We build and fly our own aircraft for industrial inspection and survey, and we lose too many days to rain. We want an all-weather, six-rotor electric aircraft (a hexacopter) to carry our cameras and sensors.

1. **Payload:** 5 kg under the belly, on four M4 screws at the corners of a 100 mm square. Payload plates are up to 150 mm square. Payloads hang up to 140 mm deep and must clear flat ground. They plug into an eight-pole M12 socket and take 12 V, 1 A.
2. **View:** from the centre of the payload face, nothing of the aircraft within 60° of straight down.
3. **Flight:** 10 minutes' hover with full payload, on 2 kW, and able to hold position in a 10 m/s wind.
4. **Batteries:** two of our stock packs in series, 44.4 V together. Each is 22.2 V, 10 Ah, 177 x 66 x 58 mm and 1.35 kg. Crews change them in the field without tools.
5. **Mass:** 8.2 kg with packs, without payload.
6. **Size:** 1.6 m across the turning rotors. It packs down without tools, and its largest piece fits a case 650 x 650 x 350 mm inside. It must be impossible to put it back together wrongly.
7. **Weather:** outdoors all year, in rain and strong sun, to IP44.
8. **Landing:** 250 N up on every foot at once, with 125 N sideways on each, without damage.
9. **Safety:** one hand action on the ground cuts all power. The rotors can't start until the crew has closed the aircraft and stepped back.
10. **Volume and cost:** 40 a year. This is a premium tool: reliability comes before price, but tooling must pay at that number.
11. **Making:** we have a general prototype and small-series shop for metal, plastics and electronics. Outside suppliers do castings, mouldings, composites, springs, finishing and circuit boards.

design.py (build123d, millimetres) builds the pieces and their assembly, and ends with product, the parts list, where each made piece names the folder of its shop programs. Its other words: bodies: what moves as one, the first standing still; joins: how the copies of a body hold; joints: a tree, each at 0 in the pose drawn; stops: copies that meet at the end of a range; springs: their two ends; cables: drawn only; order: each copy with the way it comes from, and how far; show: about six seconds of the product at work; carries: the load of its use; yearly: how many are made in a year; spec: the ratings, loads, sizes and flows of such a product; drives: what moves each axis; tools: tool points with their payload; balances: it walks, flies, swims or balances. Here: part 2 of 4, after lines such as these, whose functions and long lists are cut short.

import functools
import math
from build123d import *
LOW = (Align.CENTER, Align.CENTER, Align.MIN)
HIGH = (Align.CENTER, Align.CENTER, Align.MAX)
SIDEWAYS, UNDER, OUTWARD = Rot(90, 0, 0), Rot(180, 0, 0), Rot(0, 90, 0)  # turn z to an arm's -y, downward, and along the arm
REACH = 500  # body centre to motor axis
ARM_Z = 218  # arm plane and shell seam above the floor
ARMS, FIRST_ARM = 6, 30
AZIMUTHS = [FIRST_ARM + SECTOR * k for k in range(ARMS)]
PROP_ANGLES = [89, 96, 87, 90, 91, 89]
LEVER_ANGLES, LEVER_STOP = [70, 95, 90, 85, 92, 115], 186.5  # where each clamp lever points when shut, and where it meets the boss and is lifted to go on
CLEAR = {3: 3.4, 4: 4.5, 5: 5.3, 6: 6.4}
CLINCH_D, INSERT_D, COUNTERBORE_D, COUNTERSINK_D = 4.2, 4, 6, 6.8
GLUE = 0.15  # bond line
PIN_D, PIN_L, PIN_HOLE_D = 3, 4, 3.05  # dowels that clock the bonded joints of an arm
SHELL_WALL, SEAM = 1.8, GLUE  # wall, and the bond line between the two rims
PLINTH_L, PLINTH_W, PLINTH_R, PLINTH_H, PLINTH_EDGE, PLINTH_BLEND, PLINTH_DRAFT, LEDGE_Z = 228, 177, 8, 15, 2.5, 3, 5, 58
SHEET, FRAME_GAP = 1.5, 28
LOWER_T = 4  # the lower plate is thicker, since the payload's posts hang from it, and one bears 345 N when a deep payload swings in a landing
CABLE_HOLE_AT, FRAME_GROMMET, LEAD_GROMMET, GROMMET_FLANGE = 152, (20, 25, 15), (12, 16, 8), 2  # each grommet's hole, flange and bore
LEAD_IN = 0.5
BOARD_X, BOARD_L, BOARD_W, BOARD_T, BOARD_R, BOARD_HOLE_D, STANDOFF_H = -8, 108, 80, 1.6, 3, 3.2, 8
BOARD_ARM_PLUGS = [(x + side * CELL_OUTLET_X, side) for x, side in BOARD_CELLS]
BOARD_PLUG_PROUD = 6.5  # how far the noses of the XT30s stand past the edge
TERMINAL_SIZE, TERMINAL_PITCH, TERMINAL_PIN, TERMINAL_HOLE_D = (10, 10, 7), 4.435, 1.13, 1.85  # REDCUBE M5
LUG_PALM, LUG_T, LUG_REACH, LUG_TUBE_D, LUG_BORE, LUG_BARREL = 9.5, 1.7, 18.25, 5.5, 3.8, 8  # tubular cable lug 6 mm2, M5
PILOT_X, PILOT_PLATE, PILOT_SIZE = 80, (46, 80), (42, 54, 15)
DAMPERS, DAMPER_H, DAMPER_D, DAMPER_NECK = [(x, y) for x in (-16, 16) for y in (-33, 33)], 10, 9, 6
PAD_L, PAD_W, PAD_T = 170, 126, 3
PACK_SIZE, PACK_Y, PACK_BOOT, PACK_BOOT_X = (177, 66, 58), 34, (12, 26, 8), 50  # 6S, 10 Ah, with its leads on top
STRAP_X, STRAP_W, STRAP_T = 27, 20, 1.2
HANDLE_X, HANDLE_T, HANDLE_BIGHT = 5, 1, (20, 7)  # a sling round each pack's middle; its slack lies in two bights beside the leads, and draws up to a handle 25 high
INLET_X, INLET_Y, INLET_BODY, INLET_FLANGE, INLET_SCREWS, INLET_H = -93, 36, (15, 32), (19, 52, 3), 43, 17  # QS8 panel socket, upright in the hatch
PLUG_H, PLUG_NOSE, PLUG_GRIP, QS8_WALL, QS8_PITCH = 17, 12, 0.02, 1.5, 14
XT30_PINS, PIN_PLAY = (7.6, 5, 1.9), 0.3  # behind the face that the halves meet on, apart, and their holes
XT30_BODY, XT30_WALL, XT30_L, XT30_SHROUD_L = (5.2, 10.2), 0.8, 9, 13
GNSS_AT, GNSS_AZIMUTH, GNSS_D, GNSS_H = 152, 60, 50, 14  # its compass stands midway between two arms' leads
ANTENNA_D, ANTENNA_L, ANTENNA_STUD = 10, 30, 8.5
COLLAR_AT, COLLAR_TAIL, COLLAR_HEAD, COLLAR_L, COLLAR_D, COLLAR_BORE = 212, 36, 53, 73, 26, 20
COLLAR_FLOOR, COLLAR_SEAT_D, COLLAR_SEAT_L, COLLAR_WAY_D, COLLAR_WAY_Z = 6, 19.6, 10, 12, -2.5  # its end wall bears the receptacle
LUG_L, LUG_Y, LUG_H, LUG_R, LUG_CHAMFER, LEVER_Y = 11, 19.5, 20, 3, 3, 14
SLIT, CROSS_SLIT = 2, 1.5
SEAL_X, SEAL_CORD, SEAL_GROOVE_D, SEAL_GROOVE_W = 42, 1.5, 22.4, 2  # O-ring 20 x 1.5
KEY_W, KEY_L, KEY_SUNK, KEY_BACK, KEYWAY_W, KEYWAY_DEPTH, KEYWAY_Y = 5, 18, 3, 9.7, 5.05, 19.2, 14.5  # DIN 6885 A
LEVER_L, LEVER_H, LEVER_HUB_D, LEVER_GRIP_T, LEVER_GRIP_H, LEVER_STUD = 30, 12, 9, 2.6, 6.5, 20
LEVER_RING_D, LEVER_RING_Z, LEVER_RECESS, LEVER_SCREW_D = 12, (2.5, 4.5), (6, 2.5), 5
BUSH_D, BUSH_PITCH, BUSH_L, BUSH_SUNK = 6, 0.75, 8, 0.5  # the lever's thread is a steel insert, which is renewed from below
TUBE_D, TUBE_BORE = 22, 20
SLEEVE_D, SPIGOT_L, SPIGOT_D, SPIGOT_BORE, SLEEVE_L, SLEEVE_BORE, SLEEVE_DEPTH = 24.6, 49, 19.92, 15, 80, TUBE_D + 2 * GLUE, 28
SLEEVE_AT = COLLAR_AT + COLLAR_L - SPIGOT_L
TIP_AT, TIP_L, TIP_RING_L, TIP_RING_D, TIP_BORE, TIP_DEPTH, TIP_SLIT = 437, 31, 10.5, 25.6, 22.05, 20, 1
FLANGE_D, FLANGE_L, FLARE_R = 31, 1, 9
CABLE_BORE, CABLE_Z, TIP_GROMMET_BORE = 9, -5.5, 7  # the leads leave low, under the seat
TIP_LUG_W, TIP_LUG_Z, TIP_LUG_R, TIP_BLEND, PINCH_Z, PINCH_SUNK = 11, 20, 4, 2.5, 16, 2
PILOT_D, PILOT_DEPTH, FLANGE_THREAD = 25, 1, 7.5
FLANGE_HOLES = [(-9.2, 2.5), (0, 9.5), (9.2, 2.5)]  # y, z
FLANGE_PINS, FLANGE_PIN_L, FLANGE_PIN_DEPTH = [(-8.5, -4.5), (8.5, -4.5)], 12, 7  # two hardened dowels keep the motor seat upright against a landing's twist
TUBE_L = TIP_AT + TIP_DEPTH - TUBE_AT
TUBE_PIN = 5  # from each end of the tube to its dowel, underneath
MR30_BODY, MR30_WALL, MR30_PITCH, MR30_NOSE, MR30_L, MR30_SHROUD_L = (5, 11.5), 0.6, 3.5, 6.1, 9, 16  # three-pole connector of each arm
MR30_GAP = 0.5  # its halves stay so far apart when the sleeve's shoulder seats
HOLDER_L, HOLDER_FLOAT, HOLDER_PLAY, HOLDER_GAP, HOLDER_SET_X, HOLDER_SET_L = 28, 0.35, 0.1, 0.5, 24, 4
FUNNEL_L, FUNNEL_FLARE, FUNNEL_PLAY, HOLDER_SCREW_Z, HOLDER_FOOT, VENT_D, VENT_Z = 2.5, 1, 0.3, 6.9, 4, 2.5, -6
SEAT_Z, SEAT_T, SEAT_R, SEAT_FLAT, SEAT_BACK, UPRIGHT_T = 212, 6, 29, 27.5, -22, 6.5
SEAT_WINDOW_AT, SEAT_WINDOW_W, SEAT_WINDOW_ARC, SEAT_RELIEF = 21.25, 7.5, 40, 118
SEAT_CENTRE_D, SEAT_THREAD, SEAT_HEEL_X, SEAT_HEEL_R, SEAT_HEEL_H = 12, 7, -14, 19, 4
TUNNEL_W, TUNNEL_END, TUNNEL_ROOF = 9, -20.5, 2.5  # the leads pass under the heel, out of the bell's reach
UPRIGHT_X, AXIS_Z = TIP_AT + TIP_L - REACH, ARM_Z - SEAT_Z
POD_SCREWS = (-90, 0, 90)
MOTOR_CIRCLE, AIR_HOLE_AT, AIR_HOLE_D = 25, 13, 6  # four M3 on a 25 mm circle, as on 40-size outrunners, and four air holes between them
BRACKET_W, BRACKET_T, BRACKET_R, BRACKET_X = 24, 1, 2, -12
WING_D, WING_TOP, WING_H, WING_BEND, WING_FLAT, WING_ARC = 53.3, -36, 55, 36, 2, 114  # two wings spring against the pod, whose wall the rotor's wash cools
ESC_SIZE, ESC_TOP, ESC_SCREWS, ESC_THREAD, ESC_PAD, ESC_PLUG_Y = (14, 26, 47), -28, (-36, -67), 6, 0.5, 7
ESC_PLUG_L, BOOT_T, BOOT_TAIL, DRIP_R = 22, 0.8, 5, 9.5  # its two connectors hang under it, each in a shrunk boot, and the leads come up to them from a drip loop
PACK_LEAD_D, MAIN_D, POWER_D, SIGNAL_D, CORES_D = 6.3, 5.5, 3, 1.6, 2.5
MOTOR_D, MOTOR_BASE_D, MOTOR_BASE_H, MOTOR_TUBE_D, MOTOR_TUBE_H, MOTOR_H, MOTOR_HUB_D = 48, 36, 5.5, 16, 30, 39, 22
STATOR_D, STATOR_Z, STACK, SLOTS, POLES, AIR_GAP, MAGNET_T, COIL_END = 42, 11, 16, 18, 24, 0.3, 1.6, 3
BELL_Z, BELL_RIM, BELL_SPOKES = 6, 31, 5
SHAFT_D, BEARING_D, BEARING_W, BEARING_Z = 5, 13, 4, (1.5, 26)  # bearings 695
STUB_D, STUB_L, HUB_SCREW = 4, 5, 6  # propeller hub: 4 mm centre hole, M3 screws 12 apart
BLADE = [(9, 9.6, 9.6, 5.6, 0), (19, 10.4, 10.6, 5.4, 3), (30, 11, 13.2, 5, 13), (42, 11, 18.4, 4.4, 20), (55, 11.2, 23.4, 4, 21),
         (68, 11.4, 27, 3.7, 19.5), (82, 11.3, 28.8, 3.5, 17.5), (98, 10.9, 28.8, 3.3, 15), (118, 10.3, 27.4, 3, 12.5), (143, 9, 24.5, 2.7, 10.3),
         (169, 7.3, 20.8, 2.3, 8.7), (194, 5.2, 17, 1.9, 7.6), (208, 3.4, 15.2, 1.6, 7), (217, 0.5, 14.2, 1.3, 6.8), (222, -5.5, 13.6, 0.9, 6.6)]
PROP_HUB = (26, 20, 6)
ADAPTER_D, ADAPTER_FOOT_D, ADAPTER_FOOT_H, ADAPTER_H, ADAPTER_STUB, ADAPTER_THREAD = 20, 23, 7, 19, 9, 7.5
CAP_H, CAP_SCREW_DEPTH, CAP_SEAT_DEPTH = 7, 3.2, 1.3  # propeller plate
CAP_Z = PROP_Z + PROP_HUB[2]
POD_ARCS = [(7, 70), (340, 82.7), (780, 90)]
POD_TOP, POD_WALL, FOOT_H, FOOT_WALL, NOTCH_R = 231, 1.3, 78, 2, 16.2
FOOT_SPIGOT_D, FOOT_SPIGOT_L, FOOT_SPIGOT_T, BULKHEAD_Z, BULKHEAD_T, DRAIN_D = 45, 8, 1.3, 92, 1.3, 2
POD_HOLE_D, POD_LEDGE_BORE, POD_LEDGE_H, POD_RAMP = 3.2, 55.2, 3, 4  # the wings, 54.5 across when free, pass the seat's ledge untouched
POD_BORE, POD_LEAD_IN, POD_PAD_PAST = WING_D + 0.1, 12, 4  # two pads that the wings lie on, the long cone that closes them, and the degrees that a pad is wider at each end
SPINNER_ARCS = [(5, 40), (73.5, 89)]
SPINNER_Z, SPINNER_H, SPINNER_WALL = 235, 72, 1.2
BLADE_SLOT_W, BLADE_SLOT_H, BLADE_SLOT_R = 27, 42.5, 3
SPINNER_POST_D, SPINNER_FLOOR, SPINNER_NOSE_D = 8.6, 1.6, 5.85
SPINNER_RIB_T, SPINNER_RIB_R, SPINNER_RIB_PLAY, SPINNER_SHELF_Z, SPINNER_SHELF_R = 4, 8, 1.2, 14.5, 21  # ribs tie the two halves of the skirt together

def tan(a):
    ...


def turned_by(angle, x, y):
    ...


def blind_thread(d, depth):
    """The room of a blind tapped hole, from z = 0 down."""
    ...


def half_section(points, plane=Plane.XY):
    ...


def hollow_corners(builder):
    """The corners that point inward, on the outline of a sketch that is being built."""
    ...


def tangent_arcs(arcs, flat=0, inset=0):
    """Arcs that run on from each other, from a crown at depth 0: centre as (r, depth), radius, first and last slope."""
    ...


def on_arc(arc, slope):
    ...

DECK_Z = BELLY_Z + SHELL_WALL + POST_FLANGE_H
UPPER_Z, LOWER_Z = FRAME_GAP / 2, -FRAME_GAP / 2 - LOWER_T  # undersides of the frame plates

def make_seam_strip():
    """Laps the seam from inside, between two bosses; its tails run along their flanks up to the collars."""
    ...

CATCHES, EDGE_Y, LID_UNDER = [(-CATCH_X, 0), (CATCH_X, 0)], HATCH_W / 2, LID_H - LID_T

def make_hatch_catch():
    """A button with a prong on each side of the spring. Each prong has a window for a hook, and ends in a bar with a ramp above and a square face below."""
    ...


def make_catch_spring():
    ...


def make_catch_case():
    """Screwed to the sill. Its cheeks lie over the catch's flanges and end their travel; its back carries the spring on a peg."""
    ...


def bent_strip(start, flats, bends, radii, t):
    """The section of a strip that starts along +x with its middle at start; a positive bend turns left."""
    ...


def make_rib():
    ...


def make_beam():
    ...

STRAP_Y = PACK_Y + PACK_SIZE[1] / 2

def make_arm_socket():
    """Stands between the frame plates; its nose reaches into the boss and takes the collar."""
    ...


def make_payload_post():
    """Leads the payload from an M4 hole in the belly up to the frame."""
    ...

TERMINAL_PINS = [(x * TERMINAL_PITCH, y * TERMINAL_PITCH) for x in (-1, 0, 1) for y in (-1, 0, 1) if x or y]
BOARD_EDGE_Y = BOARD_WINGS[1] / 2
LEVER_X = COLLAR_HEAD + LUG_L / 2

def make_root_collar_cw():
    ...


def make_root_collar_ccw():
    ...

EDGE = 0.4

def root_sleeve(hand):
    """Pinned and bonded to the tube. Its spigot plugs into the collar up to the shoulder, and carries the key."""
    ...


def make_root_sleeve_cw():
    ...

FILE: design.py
def make_root_sleeve_ccw():
    return root_sleeve(1)


RECEPTACLE_AT = COLLAR_AT + COLLAR_FLOOR + MR30_L  # the face that an arm's plug comes up to
PLUG_AT, HOLDER_SET_Z = RECEPTACLE_AT + MR30_GAP, SPIGOT_D / 2 - 0.3


def mr30_way(play, x):
    with BuildSketch(Plane.YZ.offset(x), mode=Mode.PRIVATE) as way:
        RectangleRounded(*[size + 2 * play for size in MR30_BODY[::-1]], MR30_WALL + play)
    return way.sketch


def make_plug_holder():
    """Floats in the spigot, whose end lies on x = 0; a sunk set screw keeps it in, and from turning."""
    with BuildPart() as holder:
        with BuildSketch(Plane.YZ):
            Circle(SPIGOT_BORE / 2 - HOLDER_FLOAT)
        extrude(amount=HOLDER_L)
        chamfer(holder.faces().sort_by(Axis.X)[-1].edges(), EDGE)
        extrude(mr30_way(HOLDER_PLAY, 0), HOLDER_L, mode=Mode.SUBTRACT)
        with Locations((HOLDER_SET_X, 0, HOLDER_SET_Z - HOLDER_SET_L - HOLDER_FLOAT)):
            Cylinder(1.5 + HOLDER_FLOAT, HOLDER_SET_L, align=LOW, mode=Mode.SUBTRACT)
    return holder.part


def make_receptacle_holder():
    """Screwed to the collar's end wall, on x = 0, and drawn out through the mouth. A funnel leads the plug in; a vent lets the air ahead of the spigot into the hull."""
    length = SLEEVE_AT - HOLDER_GAP - COLLAR_AT - COLLAR_FLOOR
    with BuildPart() as holder:
        with BuildSketch(Plane.YZ):
            Circle(COLLAR_SEAT_D / 2 - GLUE)
            with Locations((0, VENT_Z)):
                Circle(VENT_D / 2, mode=Mode.SUBTRACT)
        extrude(amount=length)
        chamfer(holder.faces().sort_by(Axis.X)[0].outer_wire().edges(), EDGE)
        extrude(mr30_way(HOLDER_PLAY, 0), MR30_L, mode=Mode.SUBTRACT)
        extrude(mr30_way(FUNNEL_PLAY, MR30_L), length, mode=Mode.SUBTRACT)
        loft([mr30_way(FUNNEL_PLAY, length - FUNNEL_L), mr30_way(FUNNEL_PLAY + FUNNEL_FLARE, length)], mode=Mode.SUBTRACT)
        for width, x in ((CLEAR[3], 0), (COUNTERBORE_D, HOLDER_FOOT)):
            with BuildSketch(Plane.YZ.offset(x)):
                with Locations((0, HOLDER_SCREW_Z + width / 2)):
                    SlotCenterToCenter(width, width, rotation=90)
            extrude(amount=length, mode=Mode.SUBTRACT)
    return holder.part


FLARE_END = TIP_L - FLANGE_L
FLARE_X = FLARE_END - math.sqrt(FLARE_R**2 - (FLARE_R - (FLANGE_D - SLEEVE_D) / 2) ** 2)  # where the flare leaves the neck
TIP_MOUTH = [(0, TIP_BORE / 2 + EDGE), (EDGE, TIP_BORE / 2), (TIP_DEPTH, TIP_BORE / 2), (TIP_DEPTH, 0)]
TIP_RECESS = [(TIP_L, PILOT_D / 2 + EDGE), (TIP_L - EDGE, PILOT_D / 2), (TIP_L - PILOT_DEPTH, PILOT_D / 2), (TIP_L - PILOT_DEPTH, 0)]
TIP_SLIT_END = TIP_RING_L


def tip_ring_sketch():
    with BuildSketch(mode=Mode.PRIVATE) as ring:
        Rectangle(TIP_LUG_W, TIP_LUG_Z, align=(Align.CENTER, Align.MAX))
        Circle(TIP_RING_D / 2)
        fillet(hollow_corners(ring), TIP_BLEND)
    return ring.sketch


def make_tip_sleeve():
    """Pinned and bonded to the tube, which its slit ring pinches; it carries the motor seat on its flange, by a pilot, two dowels and three screws."""
    with BuildPart() as sleeve:
        extrude(Plane.YZ * tip_ring_sketch(), TIP_RING_L)
        fillet(sleeve.faces().sort_by(Axis.Z)[0].edges().filter_by(Axis.Y), TIP_LUG_R)
        with BuildSketch():
            with BuildLine():
                Polyline((FLARE_END, FLANGE_D / 2), (TIP_L, FLANGE_D / 2), (TIP_L, 0), (TIP_RING_L, 0), (TIP_RING_L, SLEEVE_D / 2), (FLARE_X, SLEEVE_D / 2))
                TangentArc((FLARE_X, SLEEVE_D / 2), (FLARE_END, FLANGE_D / 2), tangent=(1, 0))
            make_face()
        revolve(axis=Axis.X)
        revolve(half_section([(0, 0), *TIP_MOUTH]), Axis.X, mode=Mode.SUBTRACT)
        revolve(half_section([(TIP_L, 0), *TIP_RECESS]), Axis.X, mode=Mode.SUBTRACT)
        with Locations(Pos(TIP_DEPTH, 0, CABLE_Z) * OUTWARD):
            Cylinder(CABLE_BORE / 2, TIP_L, align=LOW, mode=Mode.SUBTRACT)
        with Locations(Pos(TIP_DEPTH - TUBE_PIN, 0, 0) * UNDER):
            Cylinder(PIN_HOLE_D / 2, SLEEVE_D, align=LOW, mode=Mode.SUBTRACT)
        with Locations(*[Location((TIP_L - PILOT_DEPTH, y, z), (0, 90, 0)) for y, z in FLANGE_HOLES]):
            add(blind_thread(3, FLANGE_THREAD), mode=Mode.SUBTRACT)
        with Locations(*[Pos(TIP_L - PILOT_DEPTH, y, z) * OUTWARD for y, z in FLANGE_PINS]):
            Cylinder(PIN_HOLE_D / 2, FLANGE_PIN_DEPTH, align=HIGH, mode=Mode.SUBTRACT)
        with Locations((TIP_RING_L, 0, 0)):
            Box(TIP_SLIT, 2 * SLEEVE_D, TIP_LUG_Z, align=(Align.MIN, Align.CENTER, Align.MAX), mode=Mode.SUBTRACT)
        with BuildSketch():
            SlotCenterToCenter(2 * TIP_SLIT_END, SLIT)
        extrude(amount=-TIP_LUG_Z, mode=Mode.SUBTRACT)
        with Locations(Location((TIP_RING_L / 2, 0, -PINCH_Z), (90, 0, 0))):
            Cylinder(CLEAR[3] / 2, TIP_LUG_W, align=LOW, mode=Mode.SUBTRACT)
            Cylinder(1.5, TIP_LUG_W, align=HIGH, mode=Mode.SUBTRACT)
            with Locations((0, 0, TIP_LUG_W / 2 - PINCH_SUNK)):
                Cylinder(COUNTERBORE_D / 2, TIP_LUG_W, align=LOW, mode=Mode.SUBTRACT)
    return sleeve.part


MOTOR_HOLES = [turned_by(45 + 90 * k, MOTOR_CIRCLE / 2, 0) for k in range(4)]
SPIGOT_X, SPIGOT_R = UPRIGHT_X - PILOT_DEPTH + 0.1, PILOT_D / 2 - 0.05  # the seat's pilot in the tip sleeve
SEAT_PIN_DEPTH = FLANGE_PIN_L - FLANGE_PIN_DEPTH + LEAD_IN  # the dowels stop short of their holes' floors
AIR_HOLES = [turned_by(90 * k, AIR_HOLE_AT, 0) for k in range(4)]
SEAT_RELIEFS = [turned_by(side * SEAT_RELIEF, SEAT_WINDOW_AT, 0) for side in (1, -1)]


def seat_sketch():
    """A disc with a flat at each of the pod's screws, and a neck toward the arm."""
    with BuildSketch(mode=Mode.PRIVATE) as plate:
        Circle(SEAT_R)
        with Locations((SEAT_FLAT, 0)):
            Rectangle(2 * SEAT_R + SEAT_FLAT, 2 * SEAT_FLAT, align=(Align.MAX, Align.CENTER), mode=Mode.INTERSECT)
        Rectangle(-SPIGOT_X, FLANGE_D, align=(Align.MAX, Align.CENTER))
        fillet(hollow_corners(plate), SEAT_HEEL_H + 0.5)
    return plate.sketch


def seat_window(side):
    with BuildSketch(mode=Mode.PRIVATE) as window:
        with BuildLine():
            middle = CenterArc((0, 0), SEAT_WINDOW_AT, side * 45 - SEAT_WINDOW_ARC / 2, SEAT_WINDOW_ARC)
        SlotArc(middle, SEAT_WINDOW_W)
    return window.sketch


def make_motor_seat():
    """A disc under the motor, whose rim stands on the pod's ledge; a heel and an upright join it to the tip sleeve."""
    outer = Plane.YZ.offset(SPIGOT_X)
    with BuildPart() as seat:
        extrude(Plane.XY.offset(-SEAT_T) * seat_sketch(), SEAT_T + SEAT_HEEL_H)
        with BuildSketch():
            Circle(SEAT_HEEL_R)
            with Locations((SEAT_HEEL_X, 0)):
                Rectangle(2 * SEAT_R, 2 * SEAT_R, align=(Align.MIN, Align.CENTER))
        extrude(amount=SEAT_HEEL_H, mode=Mode.SUBTRACT)
        with BuildSketch(outer):
            with Locations((0, AXIS_Z)):
                Circle(FLANGE_D / 2)
        extrude(amount=UPRIGHT_X + UPRIGHT_T - SPIGOT_X)
        split(bisect_by=Plane.XY.offset(-SEAT_T))
        for r, x in ((FLANGE_D / 2, SEAT_BACK), (SPIGOT_R, UPRIGHT_X)):
            with BuildSketch(outer):
                with Locations((0, AXIS_Z)):
                    Circle(FLANGE_D)
                    Circle(r, mode=Mode.SUBTRACT)
            extrude(amount=x - SPIGOT_X, mode=Mode.SUBTRACT)
        with BuildSketch(Plane.XY.offset(TUNNEL_ROOF)):
            with Locations((SPIGOT_X, 0)):
                SlotOverall(2 * (TUNNEL_END - SPIGOT_X), TUNNEL_W)
        extrude(amount=-2 * SEAT_T, mode=Mode.SUBTRACT)
        with BuildSketch():
            Circle(SEAT_CENTRE_D / 2)
            for places, d in ((MOTOR_HOLES, CLEAR[3]), (AIR_HOLES, AIR_HOLE_D), (SEAT_RELIEFS, SEAT_WINDOW_W)):
                with Locations(*places):
                    Circle(d / 2)
            add([seat_window(side) for side in (1, -1)])
        extrude(amount=-SEAT_T, mode=Mode.SUBTRACT)
        with Locations(*[Location((UPRIGHT_X + UPRIGHT_T, y, AXIS_Z + z), (0, 90, 0)) for y, z in FLANGE_HOLES]):
            Cylinder(CLEAR[3] / 2, 2 * UPRIGHT_T, align=HIGH, mode=Mode.SUBTRACT)
            Cone(0, COUNTERSINK_D / 2, COUNTERSINK_D / 2, align=HIGH, mode=Mode.SUBTRACT)
        with Locations(*[Pos(SPIGOT_X, y, AXIS_Z + z) * OUTWARD for y, z in FLANGE_PINS]):
            Cylinder(PIN_HOLE_D / 2, SEAT_PIN_DEPTH, align=LOW, mode=Mode.SUBTRACT)
        with Locations(*[Rot(0, 0, a) * Location((SEAT_FLAT, 0, -SEAT_T / 2), (0, 90, 0)) for a in POD_SCREWS]):
            add(blind_thread(3, SEAT_THREAD), mode=Mode.SUBTRACT)
    return seat.part


WING_R = WING_D / 2 - BRACKET_T  # inside
BACK_X, BACK_Y = turned_by(WING_BEND, WING_R - BRACKET_R, -WING_FLAT)  # the centre of the bend between back and wing
BRACKET_FLATS = [BACK_X - BRACKET_X, WING_H - WING_TOP - SEAT_T - BRACKET_T - BRACKET_R]
ESC_X = BACK_X + BRACKET_R - ESC_PAD  # the controller's back


def bracket_holes():
    with BuildSketch(mode=Mode.PRIVATE) as holes:
        Circle(SEAT_CENTRE_D / 2)
        for places, d in ((MOTOR_HOLES, CLEAR[3]), (AIR_HOLES, AIR_HOLE_D)):
            with Locations(*places):
                Circle(d / 2)
    return holes.sketch

def make_controller_bracket():
    """Hangs on the motor screws by a thin strap. Its wings lie in heat paste against the pod, and pass the controller's heat through the wall at 5 K a watt."""
    wing = bent_strip((0, 0), [BACK_Y, WING_FLAT, 0], [WING_BEND, WING_ARC], [BRACKET_R, WING_R], BRACKET_T)
    with BuildPart() as bracket:
        extrude(Location((BACK_X + BRACKET_R + BRACKET_T / 2, 0, WING_TOP + SEAT_T), (0, 0, 90)) * wing, WING_H, (0, 0, -1))
        mirror(about=Plane.XZ)
        extrude(Plane.XZ * bent_strip((BRACKET_X, -BRACKET_T / 2), BRACKET_FLATS, [-90], [BRACKET_R], BRACKET_T), BRACKET_W / 2, both=True)
        extrude(bracket_holes(), -BRACKET_T, mode=Mode.SUBTRACT)
        with Locations(*[Location((ESC_X, 0, z + SEAT_T), (0, 90, 0)) for z in ESC_SCREWS]):
            Cylinder(CLEAR[3] / 2, 4 * BRACKET_T, mode=Mode.SUBTRACT)
    return bracket.part


# ---------------------------------------------------------------- pod and rotor


def bullet(arcs, length, inset=0):
    """A round body with its tip on z = 0, which widens along the arcs and then straight on to z = length."""
    curves = tangent_arcs(arcs, 0, inset)
    r, z = on_arc(curves[-1], curves[-1][3])
    with BuildPart(mode=Mode.PRIVATE) as body:
        with BuildSketch(Plane.XZ):
            with BuildLine():
                for arc in curves:
                    ThreePointArc(*[on_arc(arc, t) for t in (arc[2], (arc[2] + arc[3]) / 2, arc[3])])
                Polyline((r, z), (r + (length - z) / tan(curves[-1][3]), length), (0, length), (0, inset))
            make_face()
        revolve(axis=Axis.Z)
    return body.part


def bullet_radius(arcs, z, inset=0):
    for arc in tangent_arcs(arcs, 0, inset):
        r, end = on_arc(arc, arc[3])
        if z <= end:
            return on_arc(arc, math.degrees(math.acos((arc[0][1] - z) / arc[1])))[0]
    return r + (z - end) / tan(arc[3])


def pod_slice(low, high, inset=0):
    with BuildPart(mode=Mode.PRIVATE) as piece:
        add(bullet(POD_ARCS, POD_TOP + 1, inset))
        with Locations((0, 0, low)):
            Box(100, 100, high - low, align=LOW, mode=Mode.INTERSECT)
    return piece.part


POD_R = bullet_radius(POD_ARCS, POD_TOP)
POD_SCREW_Z = SEAT_Z - SEAT_T / 2
DRAIN_Z = BULKHEAD_Z + BULKHEAD_T + DRAIN_D / 2 - 0.2


def make_pod():
    """Its z is the height above the floor. The motor seat stands on a ring ledge between three flats; a bulkhead shuts the air chamber of pod and foot."""
    r, neck, wall, ledge, band, lead = POD_BORE / 2, POD_LEDGE_BORE / 2, POD_R - POD_WALL, SEAT_Z - SEAT_T, SEAT_Z + WING_TOP, 0.3
    bore = [(0, BULKHEAD_Z + BULKHEAD_T), (r, BULKHEAD_Z + BULKHEAD_T), (r, band), (wall, band + POD_LEAD_IN), (wall, ledge - POD_LEDGE_H - POD_RAMP), (neck, ledge - POD_LEDGE_H),
            (neck, ledge - 3 * lead), (neck + lead, ledge), (wall, ledge), (wall, POD_TOP), (0, POD_TOP)]
    flat = SEAT_FLAT + HOLDER_PLAY
    with BuildPart(mode=Mode.PRIVATE) as room:
        revolve(half_section(bore, Plane.XZ), Axis.Z)
        for middle, half in ((0, WING_BEND - POD_PAD_PAST), (180, 180 - WING_BEND - WING_ARC - POD_PAD_PAST)):  # between the pads the wall is plain
            revolve(Rot(0, 0, middle - half) * half_section([(r / 2, bore[0][1]), (wall, bore[0][1]), bore[3], (r / 2, bore[3][1])], Plane.XZ), Axis.Z, 2 * half)
        for angle in POD_SCREWS:
            pad = half_section([(flat, ledge), (POD_R, ledge), (POD_R, SEAT_Z + 2 * POD_RAMP), (flat, SEAT_Z + 1)], Plane.XZ)
            extrude(Rot(0, 0, angle) * pad, POD_R, both=True, mode=Mode.SUBTRACT)
        add(pod_slice(BULKHEAD_Z, POD_TOP, POD_WALL), mode=Mode.INTERSECT)
    with BuildPart() as pod:
        add(pod_slice(FOOT_H, POD_TOP))
        add(room.part, mode=Mode.SUBTRACT)
        add(pod_slice(FOOT_H + FOOT_SPIGOT_L, BULKHEAD_Z, POD_WALL), mode=Mode.SUBTRACT)
        Cylinder(FOOT_SPIGOT_D / 2 + GLUE, FOOT_H + FOOT_SPIGOT_L, align=LOW, mode=Mode.SUBTRACT)
        with BuildSketch(Plane.YZ):  # the notch for the seat's upright
            with Locations((0, ARM_Z + NOTCH_R)):
                SlotCenterToCenter(2 * NOTCH_R, 2 * NOTCH_R, rotation=90)
        extrude(amount=-2 * POD_R, mode=Mode.SUBTRACT)
        for angle, z, d in [(a, POD_SCREW_Z, POD_HOLE_D) for a in POD_SCREWS] + [(180, DRAIN_Z, DRAIN_D)]:
            with Locations(Rot(0, 0, angle) * Location((SEAT_HEEL_R, 0, z), (0, 90, 0))):
                Cylinder(d / 2, POD_R, align=LOW, mode=Mode.SUBTRACT)
    return pod.part


def make_foot():
    """Its spigot is bonded into the pod, which stands on its shoulder."""
    neck = FOOT_H - FOOT_WALL
    with BuildPart() as foot:
        add(pod_slice(0, FOOT_H))
        add(pod_slice(0, neck, FOOT_WALL), mode=Mode.SUBTRACT)
        with Locations((0, 0, neck)):
            Cylinder(FOOT_SPIGOT_D / 2, FOOT_WALL + FOOT_SPIGOT_L, align=LOW)
            chamfer(foot.faces().sort_by(Axis.Z)[-1].edges(), EDGE)
            Cylinder(FOOT_SPIGOT_D / 2 - FOOT_SPIGOT_T, FOOT_WALL + FOOT_SPIGOT_L, align=LOW, mode=Mode.SUBTRACT)
    return foot.part


def spinner_body(inset=0, below=0):
    return Location((0, 0, SPINNER_H), (180, 0, 0)) * bullet(SPINNER_ARCS, SPINNER_H + below, inset)


SPINNER_SEAT, SPINNER_NOSE_H = CAP_Z + CAP_H - SPINNER_Z, CAP_SEAT_DEPTH - 0.1


def make_spinner():
    """An umbrella over the motor, on two hollow posts that stand in the propeller plate. Two ribs and a shelf hold each half of its skirt in at 6,600 rpm."""
    places = [(x, 0, SPINNER_SEAT) for x in (-HUB_SCREW, HUB_SCREW)]
    with BuildPart(mode=Mode.PRIVATE) as room:
        add(spinner_body(SPINNER_WALL, 1))
        with BuildSketch(Plane.YZ):
            with Locations((0, SPINNER_SHELF_Z)):
                Rectangle(2 * POD_R, SPINNER_H, align=(Align.CENTER, Align.MIN))
            RectangleRounded(BLADE_SLOT_W, 2 * (SPINNER_SEAT + SPINNER_RIB_PLAY), SPINNER_RIB_R, mode=Mode.SUBTRACT)
        rib = extrude(amount=SPINNER_RIB_T / 2, both=True, mode=Mode.PRIVATE)
        with GridLocations(2 * HUB_SCREW, 0, 2, 1):
            add(rib, mode=Mode.SUBTRACT)
        with BuildSketch(Plane.XY.offset(SPINNER_SHELF_Z)):
            Circle(POD_R)
            Circle(SPINNER_SHELF_R, mode=Mode.SUBTRACT)
        extrude(amount=SPINNER_WALL, mode=Mode.SUBTRACT)
        with Locations(*places):
            Cylinder(SPINNER_POST_D / 2, SPINNER_H, align=LOW, mode=Mode.SUBTRACT)
            Cylinder(SPINNER_NOSE_D / 2, SPINNER_NOSE_H, align=HIGH, mode=Mode.SUBTRACT)
    with BuildPart() as spinner:
        add(spinner_body())
        add(room.part, mode=Mode.SUBTRACT)
        with BuildSketch(Plane.YZ):
            RectangleRounded(BLADE_SLOT_W, 2 * BLADE_SLOT_H, BLADE_SLOT_R)
        extrude(amount=2 * POD_R, both=True, mode=Mode.SUBTRACT)
        with Locations(*places):
            Cylinder(CLEAR[3] / 2, 4 * SPINNER_FLOOR, mode=Mode.SUBTRACT)
            with Locations((0, 0, SPINNER_FLOOR)):
                Cylinder(COUNTERBORE_D / 2, SPINNER_H, align=LOW, mode=Mode.SUBTRACT)
    return spinner.part


ALONG_BLADES, ACROSS_BLADES = [(-HUB_SCREW, 0), (HUB_SCREW, 0)], [(0, -HUB_SCREW), (0, HUB_SCREW)]
STUB_R = STUB_D / 2 - 0.02
ADAPTER_PROFILE = [(ADAPTER_H + ADAPTER_STUB, STUB_R - EDGE), (ADAPTER_H + ADAPTER_STUB - EDGE, STUB_R), (ADAPTER_H, STUB_R), (ADAPTER_H, ADAPTER_D / 2),
                   (ADAPTER_FOOT_H + 1.5, ADAPTER_D / 2), (ADAPTER_FOOT_H, ADAPTER_FOOT_D / 2), (0, ADAPTER_FOOT_D / 2)]
ADAPTER_PILOT = STUB_L + 1.5


def make_propeller_adapter():
    """Stands on the motor's bell and centres the propeller."""
    with BuildPart() as adapter:
        revolve(half_section([(0, 0), *[(r, z) for z, r in ADAPTER_PROFILE[::-1]], (0, ADAPTER_H + ADAPTER_STUB)], Plane.XZ), Axis.Z)
        Cylinder(STUB_D / 2, ADAPTER_PILOT, align=LOW, mode=Mode.SUBTRACT)
        Cone(STUB_D / 2 + EDGE, STUB_D / 2, EDGE, align=LOW, mode=Mode.SUBTRACT)
        with Locations((0, 0, ADAPTER_H)):
            with Locations(*ALONG_BLADES):
                Cylinder(CLEAR[3] / 2, ADAPTER_H, align=HIGH, mode=Mode.SUBTRACT)
                Cylinder(COUNTERBORE_D / 2, ADAPTER_H - ADAPTER_FOOT_H, align=HIGH, mode=Mode.SUBTRACT)
            with Locations(*ACROSS_BLADES):
                add(blind_thread(3, ADAPTER_THREAD), mode=Mode.SUBTRACT)
    return adapter.part


def make_propeller_plate():
    """Clamps the propeller's hub, and carries the spinner."""
    with BuildPart() as plate:
        Cylinder(ADAPTER_D / 2, CAP_H, align=LOW)
        Cylinder(STUB_D / 2, CAP_H, align=LOW, mode=Mode.SUBTRACT)
        for places, d, depth in ((ACROSS_BLADES, CLEAR[3], CAP_SCREW_DEPTH), (ALONG_BLADES, 3, CAP_SEAT_DEPTH)):
            with Locations((0, 0, CAP_H)), Locations(*places):
                Cylinder(d / 2, CAP_H, align=HIGH, mode=Mode.SUBTRACT)
                Cylinder(COUNTERBORE_D / 2, depth, align=HIGH, mode=Mode.SUBTRACT)
    return plate.part


# ---------------------------------------------------------------- bought units


def aerofoil(span, ahead, behind, thick, angle, hand):
    """A section of a blade; hand 1 turns anticlockwise, seen from above."""
    blunt, sides = max(0.0, 1 - (span - BLADE[0][0]) / 40), []
    for side in (1, -1):
        points = []
        for u in (0, 0.03, 0.12, 0.3, 0.5, 0.7, 0.88, 0.97, 1):
            half = thick / 2 * (blunt * (4 * u * (1 - u)) ** 0.3 + (1 - blunt) * 2.6 * math.sqrt(u) * (1 - u) ** 0.85)
            y, camber = ahead - u * (ahead + behind), (1 - blunt) * 0.14 * (ahead + behind) * u * (1 - u)
            points.append(Vector(span, hand * y, y * tan(angle) + camber + side * half + PROP_HUB[2] / 2))
        sides.append(Edge.make_spline(points, parameters=list(range(9))))
    return Face(Wire(sides))


def propeller(hand):
    with BuildPart() as prop:
        blade = loft([aerofoil(*row, hand) for row in BLADE])
        add(blade, rotation=(0, 0, 180))
        with BuildSketch():
            RectangleRounded(*PROP_HUB[:2], 3)
            Circle(STUB_D / 2, mode=Mode.SUBTRACT)
            with Locations(*ACROSS_BLADES):
                Circle(1.6, mode=Mode.SUBTRACT)
        extrude(amount=PROP_HUB[2])
    return prop.part


def make_propeller_cw():
    return propeller(-1)


def make_propeller_ccw():
    return propeller(1)


def ring(outside, inside, height, z=0):
    with BuildPart() as part:
        with BuildSketch(Plane.XY.offset(z)):
            Circle(outside / 2)
            Circle(inside / 2, mode=Mode.SUBTRACT)
        extrude(amount=height)
    return part.part


def make_motor_base():
    with BuildPart() as base:
        Cylinder(MOTOR_BASE_D / 2, MOTOR_BASE_H, align=LOW)
        Cylinder(MOTOR_TUBE_D / 2, MOTOR_TUBE_H, align=LOW)
        Cylinder(BEARING_D / 2 - 1, MOTOR_TUBE_H, align=LOW, mode=Mode.SUBTRACT)
        Cylinder(BEARING_D / 2, BEARING_Z[0] + BEARING_W, align=LOW, mode=Mode.SUBTRACT)
        with Locations((0, 0, BEARING_Z[1])):
            Cylinder(BEARING_D / 2, BEARING_W, align=LOW, mode=Mode.SUBTRACT)
        with Locations(*MOTOR_HOLES):
            Cylinder(1.5, MOTOR_BASE_H, align=LOW, mode=Mode.SUBTRACT)
        with Locations(*AIR_HOLES):
            Cylinder(AIR_HOLE_D / 2, MOTOR_BASE_H, align=LOW, mode=Mode.SUBTRACT)
    return base.part


TOOTH_W, COIL_W, COIL_R = 2, 4.4, (13, 19.6)


def make_motor_stator():
    with BuildPart() as stator:
        with BuildSketch(Plane.XY.offset(STATOR_Z)):
            Circle(STATOR_D / 2)
            Circle(COIL_R[1] + 0.3, mode=Mode.SUBTRACT)
            with PolarLocations(STATOR_D / 2, SLOTS, 180 / SLOTS):
                Rectangle(4, 1.4, mode=Mode.SUBTRACT)
            with PolarLocations(0, SLOTS):
                Rectangle(STATOR_D / 2 - 0.5, TOOTH_W, align=(Align.MIN, Align.CENTER))
            Circle(COIL_R[0] - 0.2)
            Circle(MOTOR_TUBE_D / 2, mode=Mode.SUBTRACT)
        extrude(amount=STACK)
    return stator.part


def make_motor_windings():
    with BuildPart() as windings:
        with BuildSketch(Plane.YZ.offset(COIL_R[0])):
            with Locations((0, STATOR_Z + STACK / 2)):
                SlotOverall(STACK + 2 * COIL_END, COIL_W, rotation=90)
                Rectangle(TOOTH_W, STACK, mode=Mode.SUBTRACT)
        coil = extrude(amount=COIL_R[1] - COIL_R[0], mode=Mode.PRIVATE)
        with PolarLocations(0, SLOTS):
            add(coil)
        add(ring(2 * COIL_R[0] + 2, 2 * COIL_R[0] - 2, 1.5, STATOR_Z - COIL_END + 0.5))  # the ring of joining wires
    return windings.part


YOKE_BORE = STATOR_D + 2 * (AIR_GAP + MAGNET_T)


def make_motor_magnets():
    """The steel ring of the bell with its magnets."""
    with BuildPart() as yoke:
        add(ring(MOTOR_D, YOKE_BORE, BELL_RIM - 2 - BELL_Z, BELL_Z))
        with BuildSketch(Plane.XY.offset(STATOR_Z)):
            with PolarLocations(STATOR_D / 2 + AIR_GAP, POLES):
                Rectangle(MAGNET_T + 0.2, 4.4, align=(Align.MIN, Align.CENTER))
        extrude(amount=STACK)
    return yoke.part


def make_motor_bell():
    r, hub, inner = MOTOR_D / 2, MOTOR_HUB_D / 2, YOKE_BORE / 2
    section = [(SHAFT_D / 2, MOTOR_TUBE_H), (3.6, MOTOR_TUBE_H), (3.6, BELL_RIM), (hub, BELL_RIM), (hub, MOTOR_H - 4.5), (inner - 1, BELL_RIM - 0.5), (inner - 1, BELL_RIM - 2),
               (r, BELL_RIM - 2), (r, BELL_RIM + 0.5), (r - 1, BELL_RIM + 1.5), (hub, MOTOR_H - 1.5), (hub, MOTOR_H), (SHAFT_D / 2, MOTOR_H)]
    with BuildPart() as bell:
        revolve(half_section(section, Plane.XZ), Axis.Z)
        with BuildSketch(Plane.XY.offset(BELL_RIM - 2)):
            Circle(inner - 1.5)
            Circle(hub + 1, mode=Mode.SUBTRACT)
            with PolarLocations(0, BELL_SPOKES, 20):
                Rectangle(r, 5, align=(Align.MIN, Align.CENTER), mode=Mode.SUBTRACT)
        extrude(amount=MOTOR_H, mode=Mode.SUBTRACT)
        with Locations((0, 0, MOTOR_H)), Locations(*ALONG_BLADES):
            Cylinder(1.5, 6.5, align=HIGH, mode=Mode.SUBTRACT)
    return bell.part


CLIP_T, CLIP_GROOVE = 0.6, 4


def make_motor_shaft():
    r, stub, clip = SHAFT_D / 2, STUB_D / 2 - 0.01, BEARING_Z[0] - CLIP_T
    section = [(0, -0.5), (r, -0.5), (r, clip), (CLIP_GROOVE / 2, clip), (CLIP_GROOVE / 2, BEARING_Z[0]), (r, BEARING_Z[0]), (r, MOTOR_H), (stub, MOTOR_H),
               (stub, MOTOR_H + STUB_L - EDGE), (stub - EDGE, MOTOR_H + STUB_L), (0, MOTOR_H + STUB_L)]
    with BuildPart() as shaft:
        revolve(half_section(section, Plane.XZ), Axis.Z)
    return shaft.part


def make_motor_circlip():
    with BuildPart() as clip:
        add(ring(7.4, CLIP_GROOVE, CLIP_T, BEARING_Z[0] - CLIP_T))
        Box(5, 2.5, 5, align=(Align.MIN, Align.CENTER, Align.MIN), mode=Mode.SUBTRACT)
    return clip.part


def make_bearing_inner_ring():
    return ring(7.6, SHAFT_D, BEARING_W)


def make_bearing_outer_ring():
    return ring(BEARING_D, 7.7, BEARING_W)


ESC_FOOT = ESC_TOP - ESC_SIZE[2]
ESC_PLUGS = [Pos(-ESC_SIZE[0] / 2, side * ESC_PLUG_Y, ESC_FOOT) * UNDER for side in (-1, 1)]  # supply, motor
ESC_MATES = [ESC_PLUGS[0] * Pos(0, 0, ESC_PLUG_L - MR30_L), ESC_PLUGS[1] * Pos(0, 0, ESC_PLUG_L - MR30_SHROUD_L) * UNDER]


def make_speed_controller():
    """Potted in a case that sheds its heat through its back, on x = 0. Two connectors stand out of the potting underneath; they are opposite halves, and can't be mixed up."""
    t, w, h = ESC_SIZE
    with BuildPart() as esc:
        with BuildSketch(Plane.XY.offset(ESC_TOP)):
            with Locations((-t / 2, 0)):
                RectangleRounded(t, w, 1.5)
        extrude(amount=-h)
        add(ESC_MATES[0] * shroud_half(MR30_BODY, MR30_WALL, ESC_PLUG_L - MR30_L, MR30_NOSE))
        add(ESC_MATES[1] * nose_half(MR30_BODY, MR30_WALL, ESC_PLUG_L - MR30_SHROUD_L, MR30_NOSE))
        with Locations(*[Location((0, 0, z), (0, 90, 0)) for z in ESC_SCREWS]):
            Cylinder(1.5, ESC_THREAD, align=HIGH, mode=Mode.SUBTRACT)
    return esc.part


def make_plug_boot():
    """Heat-shrink tube as shrunk over both halves of a connector and onto its leads; its hot-melt lining fills the gaps between them."""
    t, w = MR30_BODY
    with BuildPart() as boot:
        for grow, mode in ((BOOT_T, Mode.ADD), (0, Mode.SUBTRACT)):
            with BuildSketch():
                RectangleRounded(t + 2 * grow, w + 2 * grow, MR30_WALL + grow)
            extrude(amount=ESC_PLUG_L + grow, mode=mode)
            with BuildSketch():
                SlotCenterToCenter(2 * MR30_PITCH, POWER_D + 0.2 + 2 * grow, rotation=90)
            extrude(amount=ESC_PLUG_L + BOOT_TAIL, mode=mode)
    return boot.part


def thermal_pad_sketch():
    with BuildSketch() as pad:
        RectangleRounded(ESC_SIZE[2] - 2, ESC_SIZE[1] - 3, 1.5)
        with Locations(*[(z - ESC_TOP + ESC_SIZE[2] / 2, 0) for z in ESC_SCREWS]):
            Circle(2, mode=Mode.SUBTRACT)
    return pad.sketch


def make_thermal_pad():
    with BuildPart() as pad:
        extrude(thermal_pad_sketch(), ESC_PAD)
    return pad.part


def make_arm_tube():
    with BuildPart() as tube:
        add(ring(TUBE_D, TUBE_BORE, TUBE_L))
        with Locations(*[Pos(0, 0, z) * OUTWARD for z in (TUBE_PIN, TUBE_L - TUBE_PIN)]):
            Cylinder(PIN_HOLE_D / 2, TUBE_D, align=LOW, mode=Mode.SUBTRACT)
    return tube.part


def make_clamp_lever():
    hub, tip = LEVER_HUB_D / 2, LEVER_GRIP_T / 2
    foot = [(0, 0), (hub - 0.5, 0), *[(LEVER_RING_D / 2, z) for z in LEVER_RING_Z], (hub - 0.5, LEVER_RING_Z[1]), (hub - 0.5, LEVER_H), (0, LEVER_H)]
    with BuildPart() as lever:
        with BuildSketch(Plane.XY.offset(LEVER_H)) as grip:
            Circle(hub)
            Polygon((2, -hub + 0.5), (12, -tip), (LEVER_L, -tip), (LEVER_L, tip), (12, tip), (2, hub - 0.5), align=None)
            fillet(grip.vertices().group_by(Axis.X)[-1], tip - 0.3)
        extrude(amount=-LEVER_GRIP_H)
        with BuildSketch(Plane.XZ):  # the grip is waisted from below
            Polygon((hub, 0), (LEVER_L, 0), (LEVER_L, LEVER_H - LEVER_GRIP_H), (10, LEVER_H - 4.5), (hub, LEVER_H - LEVER_GRIP_H), align=None)
        extrude(amount=hub, both=True, mode=Mode.SUBTRACT)
        revolve(half_section(foot, Plane.XZ), Axis.Z)
        with Locations((0, 0, LEVER_H)):
            Cylinder(LEVER_RECESS[0] / 2, LEVER_RECESS[1], align=HIGH, mode=Mode.SUBTRACT)
        Cylinder(2, LEVER_STUD, align=HIGH)
    return lever.part


def make_lever_screw():
    """The head of the screw that keeps the handle on its stud."""
    floor, top = LEVER_H - LEVER_RECESS[1], LEVER_H - LEAD_IN
    with BuildPart() as head:
        with Locations((0, 0, floor)):
            Cylinder(LEVER_SCREW_D / 2, top - floor, align=LOW)
        fillet(head.faces().sort_by(Axis.Z)[-1].edges(), 0.6)
        extrude(Plane.XY.offset(top) * hex_key(2), -1.2, mode=Mode.SUBTRACT)
    return head.part


def make_thread_insert():
    with BuildPart() as insert:
        add(ring(BUSH_D, 4, BUSH_L))
        Box(BUSH_D, 0.8, 1, align=LOW, mode=Mode.SUBTRACT)
    return insert.part


def make_arm_key():
    """DIN 6885 A"""
    with BuildPart() as key:
        with BuildSketch():
            SlotOverall(KEY_L, KEY_W)
        extrude(amount=KEY_W)
        chamfer(key.faces().filter_by(Plane.XY).edges(), 0.3)
    return key.part


def rounded_box(size, r):
    with BuildPart() as box:
        Box(*size, align=LOW)
        fillet(box.edges().filter_by(Axis.Z), r)
        chamfer(box.faces().sort_by(Axis.Z)[-1].edges(), r / 3)
    return box.part


def make_flight_controller():
    return rounded_box(PILOT_SIZE, 3)


def make_gnss_receiver():
    with BuildPart() as receiver:
        Cylinder(GNSS_D / 2, GNSS_H, align=LOW)
        fillet(receiver.faces().sort_by(Axis.Z)[-1].edges(), 4)
    return receiver.part


def make_damper():
    r, neck = DAMPER_D / 2, DAMPER_NECK / 2
    half = [(1.5, -SHEET - 1.5), (r - 1, -SHEET - 1.5), (r, -SHEET), (neck, -SHEET), (neck, 0), (r, 0), (r + 1, DAMPER_H / 3)]
    with BuildPart() as damper:
        revolve(half_section(half + [(x, DAMPER_H - z) for x, z in half[::-1]], Plane.XZ), Axis.Z)
    return damper.part


PACK_EDGE = 4


def make_battery_pack():
    with BuildPart() as pack:
        Box(*PACK_SIZE, align=LOW)
        fillet(pack.edges().filter_by(Axis.X), PACK_EDGE)
        with Locations((PACK_BOOT_X, 0, PACK_SIZE[2])):
            add(rounded_box(PACK_BOOT, 2))
    return pack.part


def make_pack_handle():
    """Webbing round a pack, whose underside lies on z = 0."""
    (_, w, h), (bight_w, bight_h) = PACK_SIZE, HANDLE_BIGHT
    half = [(w / 2, 0), (w / 2, h + bight_h), (w / 2 - bight_w + bight_h, h + bight_h), (w / 2 - bight_w, h)]
    with BuildPart() as handle:
        with BuildSketch(Plane.YZ) as loop:
            Polygon(*half, *[(-y, z) for y, z in half[::-1]], align=None)
            fillet(loop.vertices(), PACK_EDGE)
            inner = loop.sketch_local
            offset(amount=HANDLE_T)
            add(inner, mode=Mode.SUBTRACT)
        extrude(amount=STRAP_W / 2, both=True)
    return handle.part


def make_battery_strap():
    """Runs round both packs and under the tray, whose underside lies on z = 0."""
    height = SHEET + PAD_T + PACK_SIZE[2]
    with BuildPart() as strap:
        for grow, mode in ((STRAP_T, Mode.ADD), (0, Mode.SUBTRACT)):
            with BuildSketch(Plane.YZ) as loop:
                with Locations((0, height / 2)):
                    Rectangle(2 * (STRAP_Y + grow), height + 2 * grow)
                fillet(loop.vertices().group_by(Axis.Y)[-1], PACK_EDGE + grow)
            extrude(amount=STRAP_W / 2, both=True, mode=mode)
        with Locations((0, 0, height + STRAP_T)):
            Box(STRAP_W + 4, 12, 2.5, align=LOW)
    return strap.part


def make_battery_socket():
    with BuildPart() as socket:
        with BuildSketch():
            RectangleRounded(*INLET_FLANGE[:2], 3)
            with GridLocations(0, INLET_SCREWS, 1, 2):
                Circle(1.6, mode=Mode.SUBTRACT)
        extrude(amount=INLET_FLANGE[2])
        with BuildSketch():
            RectangleRounded(*INLET_BODY, 1.5)
        extrude(amount=-INLET_H)
        extrude(Plane.XY.offset(INLET_FLANGE[2]) * plug_nose(INLET_BODY, QS8_WALL), -PLUG_NOSE - 0.5, mode=Mode.SUBTRACT)
    return socket.part


def plug_nose(body, wall):
    """The keyed outline of an MR30, XT30 or QS8 connector."""
    with BuildSketch(mode=Mode.PRIVATE) as nose:
        Rectangle(body[0] - 2 * wall, body[1] - 2 * wall)
        chamfer(nose.vertices().group_by(Axis.Y)[-1], body[0] / 5)
    return nose.sketch


def nose_half(body, wall, length, nose):
    """The half of a connector that goes into the other; they meet on z = 0."""
    with BuildPart() as half:
        with BuildSketch():
            RectangleRounded(*body, wall)
        extrude(amount=length)
        extrude(plug_nose(body, wall - PLUG_GRIP), -nose)
    return half.part


def shroud_half(body, wall, length, nose):
    with BuildPart() as half:
        with BuildSketch():
            RectangleRounded(*body, wall)
        extrude(amount=-length)
        extrude(plug_nose(body, wall), -nose - 0.5, mode=Mode.SUBTRACT)
    return half.part


def make_battery_plug():
    return nose_half(INLET_BODY, QS8_WALL, PLUG_H, PLUG_NOSE)


def with_pins(half, height, at, apart, hole):
    """Lies on the board with its -x side, and has two pins through it."""
    with BuildPart() as connector:
        add(half)
        with BuildSketch(Plane.YZ.offset(-height / 2)):
            with Locations((-apart / 2, at), (apart / 2, at)):
                Circle((hole - PIN_PLAY) / 2)
        extrude(amount=-BOARD_T - 1)
    return connector.part


def make_board_terminal():
    with BuildPart() as terminal:
        Box(*TERMINAL_SIZE, align=LOW)
        Cylinder(2.5, TERMINAL_SIZE[2], align=LOW, mode=Mode.SUBTRACT)
        with Locations(*TERMINAL_PINS):
            Box(TERMINAL_PIN, TERMINAL_PIN, BOARD_T + 1, align=HIGH)
    return terminal.part


def make_cable_lug():
    """Its palm lies on z = 0, and its lead leaves along +x."""
    barrel = Plane.YZ.offset(LUG_REACH - LUG_BARREL)
    with BuildPart() as lug:
        with BuildSketch():
            Circle(LUG_PALM / 2)
            Rectangle(LUG_PALM / 2, LUG_PALM, align=(Align.MIN, Align.CENTER))
            Circle(CLEAR[5] / 2, mode=Mode.SUBTRACT)
        extrude(amount=LUG_T)
        with BuildSketch(Plane.YZ.offset(LUG_PALM / 2)), Locations((0, LUG_T / 2)):
            RectangleRounded(LUG_PALM, LUG_T, 0.2 * LUG_T)
        with BuildSketch(barrel), Locations((0, LUG_TUBE_D / 2)):
            RectangleRounded(LUG_TUBE_D, LUG_TUBE_D, 0.45 * LUG_TUBE_D)
        loft()
        with BuildSketch(barrel), Locations((0, LUG_TUBE_D / 2)):
            RectangleRounded(LUG_TUBE_D, LUG_TUBE_D, 0.45 * LUG_TUBE_D)
            Circle(LUG_BORE / 2, mode=Mode.SUBTRACT)
        extrude(amount=LUG_BARREL)
    return lug.part


def make_board_outlet():
    return with_pins(nose_half(XT30_BODY, XT30_WALL, XT30_L, BOARD_PLUG_PROUD), XT30_BODY[0], *XT30_PINS)


def make_lead_plug():
    return shroud_half(XT30_BODY, XT30_WALL, XT30_SHROUD_L, BOARD_PLUG_PROUD)


def make_arm_plug():
    return shroud_half(MR30_BODY, MR30_WALL, MR30_SHROUD_L, MR30_NOSE)


def make_arm_receptacle():
    return nose_half(MR30_BODY, MR30_WALL, MR30_L, MR30_NOSE)


# Panel fittings: thread, its length, head, its height, and the nut's flats and height. Each head seals on z = 0; the seals are left out
PAYLOAD_PORT, BUTTON_PORT, BREATHER_PORT, SERVICE_PORT = (16, 15, 20, 4, 19, 3), (16, 18, 18, 2, 18, 3), (12, 8, 17, 4, 16, 5), (12, 12, 15, 2, 14, 3)
BUTTON_D, BUTTON_H, BUTTON_TRAVEL = 12, 2.5, 2


def port_body(thread, length, head, height, *_):
    with BuildPart(mode=Mode.PRIVATE) as body:
        Cylinder(head / 2, height, align=HIGH)
        chamfer(body.faces().sort_by(Axis.Z)[0].edges(), LEAD_IN)
        Cylinder(thread / 2, length, align=LOW)
    return body.part


def hex_nut(thread, flats, height):
    with BuildPart() as nut:
        extrude(hex_key(flats), height)
        Cylinder(thread / 2, height, align=LOW, mode=Mode.SUBTRACT)
    return nut.part


def port_nut(port):
    return hex_nut(port[0], *port[4:])


def make_payload_socket():
    """IEC 61076-2-101, A-coded: a plug screws into M12 x 1, 9 deep, round an insert of 8.4."""
    with BuildPart() as socket:
        add(port_body(*PAYLOAD_PORT))
        add(ring(12, 8.4, 9, -PAYLOAD_PORT[3]), mode=Mode.SUBTRACT)
        with BuildSketch(Plane.XY.offset(-PAYLOAD_PORT[3])):
            Circle(0.45)
            with PolarLocations(2.75, 7):
                Circle(0.45)
        extrude(amount=8, mode=Mode.SUBTRACT)
    return socket.part


def make_safety_switch():
    with BuildPart() as switch:
        add(port_body(*BUTTON_PORT))
        with Locations((0, 0, -BUTTON_PORT[3])):
            Cylinder(BUTTON_D / 2 + 0.1, BUTTON_H + BUTTON_TRAVEL, align=LOW, mode=Mode.SUBTRACT)
    return switch.part


def make_safety_button():
    with BuildPart() as button:
        Cylinder(BUTTON_D / 2, BUTTON_H, align=LOW)
        fillet(button.faces().sort_by(Axis.Z)[0].edges(), 0.25)
    return button.part


def make_breather():
    """Air and water pass from its bore, and from two holes level with the hull's floor, round a corner to the rim of its head."""
    with BuildPart() as breather:
        add(port_body(*BREATHER_PORT))
        with Locations((0, 0, 1 - BREATHER_PORT[3])):
            Cylinder(2.5, 2 * BREATHER_PORT[1], align=LOW, mode=Mode.SUBTRACT)
        with Locations(Pos(0, 0, -BREATHER_PORT[3] / 2) * OUTWARD, Pos(0, 0, SHELL_WALL + 1) * SIDEWAYS):
            Cylinder(1.2, BREATHER_PORT[2] + 1, mode=Mode.SUBTRACT)
    return breather.part


def make_breather_nut():
    with BuildPart() as nut:
        add(port_nut(BREATHER_PORT))
        with PolarLocations(0, 3, angular_range=180):
            Box(3, 2 * BREATHER_PORT[4], 2, align=LOW, mode=Mode.SUBTRACT)
    return nut.part

def make_service_socket():
    with BuildPart() as socket:
        add(port_body(*SERVICE_PORT))
        with BuildSketch(Plane.XY.offset(-SERVICE_PORT[3])):
            SlotOverall(8.34, 2.56)  # USB-C
            Rectangle(6.7, 0.7, mode=Mode.SUBTRACT)
        extrude(amount=6.2, mode=Mode.SUBTRACT)
    return socket.part


def make_antenna():
    with BuildPart() as antenna:
        Cylinder(ANTENNA_D / 2, ANTENNA_L, align=HIGH)
        fillet(antenna.faces().sort_by(Axis.Z)[0].edges(), ANTENNA_D / 4)
        Cylinder(3, ANTENNA_STUD, align=LOW)
    return antenna.part


def make_tip_grommet():
    """Filled with silicone round the leads, it shuts the arm against rain."""
    return ring(CABLE_BORE - 0.1, TIP_GROMMET_BORE, TIP_L - PILOT_DEPTH - TIP_DEPTH)


def grommet(hole, flange, bore):
    """Put into the lower plate from above and bonded. The plate reaches down from z = 0, and the sleeve stands out below it."""
    with BuildPart() as bush:
        with Locations((0, 0, GROMMET_FLANGE / 2)):
            Cylinder(flange / 2, GROMMET_FLANGE)
        fillet(bush.edges(), 0.4 * GROMMET_FLANGE)
        Cylinder(hole / 2 - 0.05, LOWER_T + GROMMET_FLANGE, align=HIGH)
        with Locations((0, 0, GROMMET_FLANGE)):
            Cylinder(bore / 2, LOWER_T + 2 * GROMMET_FLANGE, align=HIGH, mode=Mode.SUBTRACT)
        rims = bush.edges().filter_by(GeomType.CIRCLE).filter_by(lambda e: abs(e.radius - bore / 2) < 0.01)
        fillet(rims, 0.2 * GROMMET_FLANGE)
    return bush.part


def make_frame_grommet():
    return grommet(*FRAME_GROMMET)


def make_lead_grommet():
    return grommet(*LEAD_GROMMET)


def make_o_ring():
    with BuildPart() as seal:
        Torus((COLLAR_BORE + SEAL_CORD) / 2, SEAL_CORD / 2)
    return seal.part


def dowel(length):
    """ISO 2338, or hardened, ISO 8734"""
    with BuildPart() as pin:
        Cylinder(PIN_D / 2, length, align=LOW)
        chamfer(pin.edges().filter_by(GeomType.CIRCLE), 0.3)
    return pin.part


def hex_key(across):
    with BuildSketch(mode=Mode.PRIVATE) as key:
        RegularPolygon(across / 2, 6, major_radius=False)
    return key.sketch


@functools.cache
def button_screw(d, length):
    """ISO 7380"""
    head, height, key = {3: (5.7, 1.65, 2), 4: (7.6, 2.2, 2.5), 5: (9.5, 2.75, 3)}[d]
    with BuildPart() as screw:
        with BuildSketch(Plane.XZ):
            with BuildLine():
                Polyline((0.3 * head, height), (0, height), (0, -length), (0.38 * d, -length), (d / 2, 0.12 * d - length), (d / 2, 0), (head / 2, 0), (head / 2, 0.15 * height))
                RadiusArc((head / 2, 0.15 * height), (0.3 * head, height), -0.6 * head)
            make_face()
        revolve(axis=Axis.Z)
        extrude(Plane.XY.offset(height) * hex_key(key), -0.65 * height, mode=Mode.SUBTRACT)
    return screw.part


@functools.cache
def cap_screw(length):
    """ISO 4762 M3"""
    with BuildPart() as screw:
        revolve(half_section([(0, -length), (1.15, -length), (1.5, 0.35 - length), (1.5, 0), (2.75, 0), (2.75, 2.7), (2.5, 3), (0, 3)], Plane.XZ), Axis.Z)
        extrude(Plane.XY.offset(3) * hex_key(2.5), -1.6, mode=Mode.SUBTRACT)
    return screw.part


def countersunk_screw(length):
    """ISO 10642 M3"""
    with BuildPart() as screw:
        revolve(half_section([(0, -length), (1.2, -length), (1.5, 0.3 - length), (1.5, -1.86), (3.36, 0), (0, 0)], Plane.XZ), Axis.Z)
        extrude(hex_key(2), -1.2, mode=Mode.SUBTRACT)
    return screw.part


def set_screw(length):
    """ISO 4026 M3"""
    with BuildPart() as screw:
        Cylinder(1.5, length, align=HIGH)
        chamfer(screw.faces().sort_by(Axis.Z)[0].edges(), 0.35)
        extrude(hex_key(1.5), -1.5, mode=Mode.SUBTRACT)
    return screw.part


def make_clinch_nut():
    with BuildPart() as nut:
        add(ring(6.3, 3, 1.5))
        add(ring(CLINCH_D, 3, 0.9, -0.9))
    return nut.part


# ---------------------------------------------------------------- assembly

BODY = Pos(0, 0, ARM_Z)
HATCH = BODY * Pos(0, 0, LEDGE_Z)
CATCH = [HATCH * Pos(*at) for at in CATCHES]
ARM = [Rot(0, 0, a) * BODY for a in AZIMUTHS]
LEVER = [a * Pos(COLLAR_AT + LEVER_X, LEVER_Y, LUG_H / 2) * Rot(0, 0, angle) for a, angle in zip(ARM, LEVER_ANGLES)]
HANDS = [(-1) ** n for n in range(1, ARMS + 1)]  # the odd arms' rotors turn clockwise
POD = [Rot(0, 0, a) * Pos(REACH, 0, 0) for a in AZIMUTHS]
SEAT = [p * Pos(0, 0, SEAT_Z) for p in POD]
ESC = [s * Pos(ESC_X, 0, 0) for s in SEAT]
ROTOR = [p * Rot(0, 0, a) for p, a in zip(POD, PROP_ANGLES)]
BELL = [r * Pos(0, 0, SEAT_Z) for r in ROTOR]
INWARD = OUTWARD * UNDER
FLOOR_Z = LOWER_Z + LOWER_T  # top of the lower plate
PACK_Z = FLOOR_Z + SHEET + PAD_T
BOARD_Z, PILOT_Z = DECK_Z + STANDOFF_H, DECK_Z + SHEET + DAMPER_H
SHELF_Z, BOARD_TOP = UPPER_Z + SHEET, BOARD_Z + BOARD_T  # tops of the upper plate and of the board
OUTLET_Z, LUG_Z, INLET_Z = BOARD_TOP + XT30_BODY[0] / 2, BOARD_TOP + TERMINAL_SIZE[2], SHELF_Z + INLET_FLANGE[2]
OUTLET = [BODY * Plane((BOARD_X + x, side * BOARD_EDGE_Y, OUTLET_Z), (0, 0, 1), (0, -side, 0)).location for x, side in BOARD_ARM_PLUGS]
LUG_ANGLES = [155, 167, -155, -167]  # each lug points at its battery socket
GNSS = turned_by(GNSS_AZIMUTH, GNSS_AT, 0)
PIN_SUNK = 0.2

if __name__ == "__main__":
    socket, o_ring, receptacle, lever = make_arm_socket(), make_o_ring(), make_arm_receptacle(), make_clamp_lever()
    collar_cw, collar_ccw, sleeve_cw, sleeve_ccw = make_root_collar_cw(), make_root_collar_ccw(), make_root_sleeve_cw(), make_root_sleeve_ccw()
    rib, beam, strip, post, damper, clinch_nut = make_rib(), make_beam(), make_seam_strip(), make_payload_post(), make_damper(), make_clinch_nut()
    standoff, insert, catch, spring, case = ring(CLINCH_D, 3, STANDOFF_H), ring(INSERT_D, 3, 4, -4), make_hatch_catch(), make_catch_spring(), make_catch_case()
    pack, strap, battery_socket, battery_plug = make_battery_pack(), make_battery_strap(), make_battery_socket(), make_battery_plug()
    key, pin, plug, tube, tip_sleeve, seat = make_arm_key(), dowel(PIN_L), make_arm_plug(), make_arm_tube(), make_tip_sleeve(), make_motor_seat()
    bracket, thermal_pad, controller, pod, foot = make_controller_bracket(), make_thermal_pad(), make_speed_controller(), make_pod(), make_foot()
    base, stator, windings, magnets, bell, shaft = make_motor_base(), make_motor_stator(), make_motor_windings(), make_motor_magnets(), make_motor_bell(), make_motor_shaft()
    circlip, inner_ring, outer_ring, seat_screw = make_motor_circlip(), make_bearing_inner_ring(), make_bearing_outer_ring(), countersunk_screw(14)
    adapter, prop_plate, spinner, prop_cw, prop_ccw = make_propeller_adapter(), make_propeller_plate(), make_spinner(), make_propeller_cw(), make_propeller_ccw()
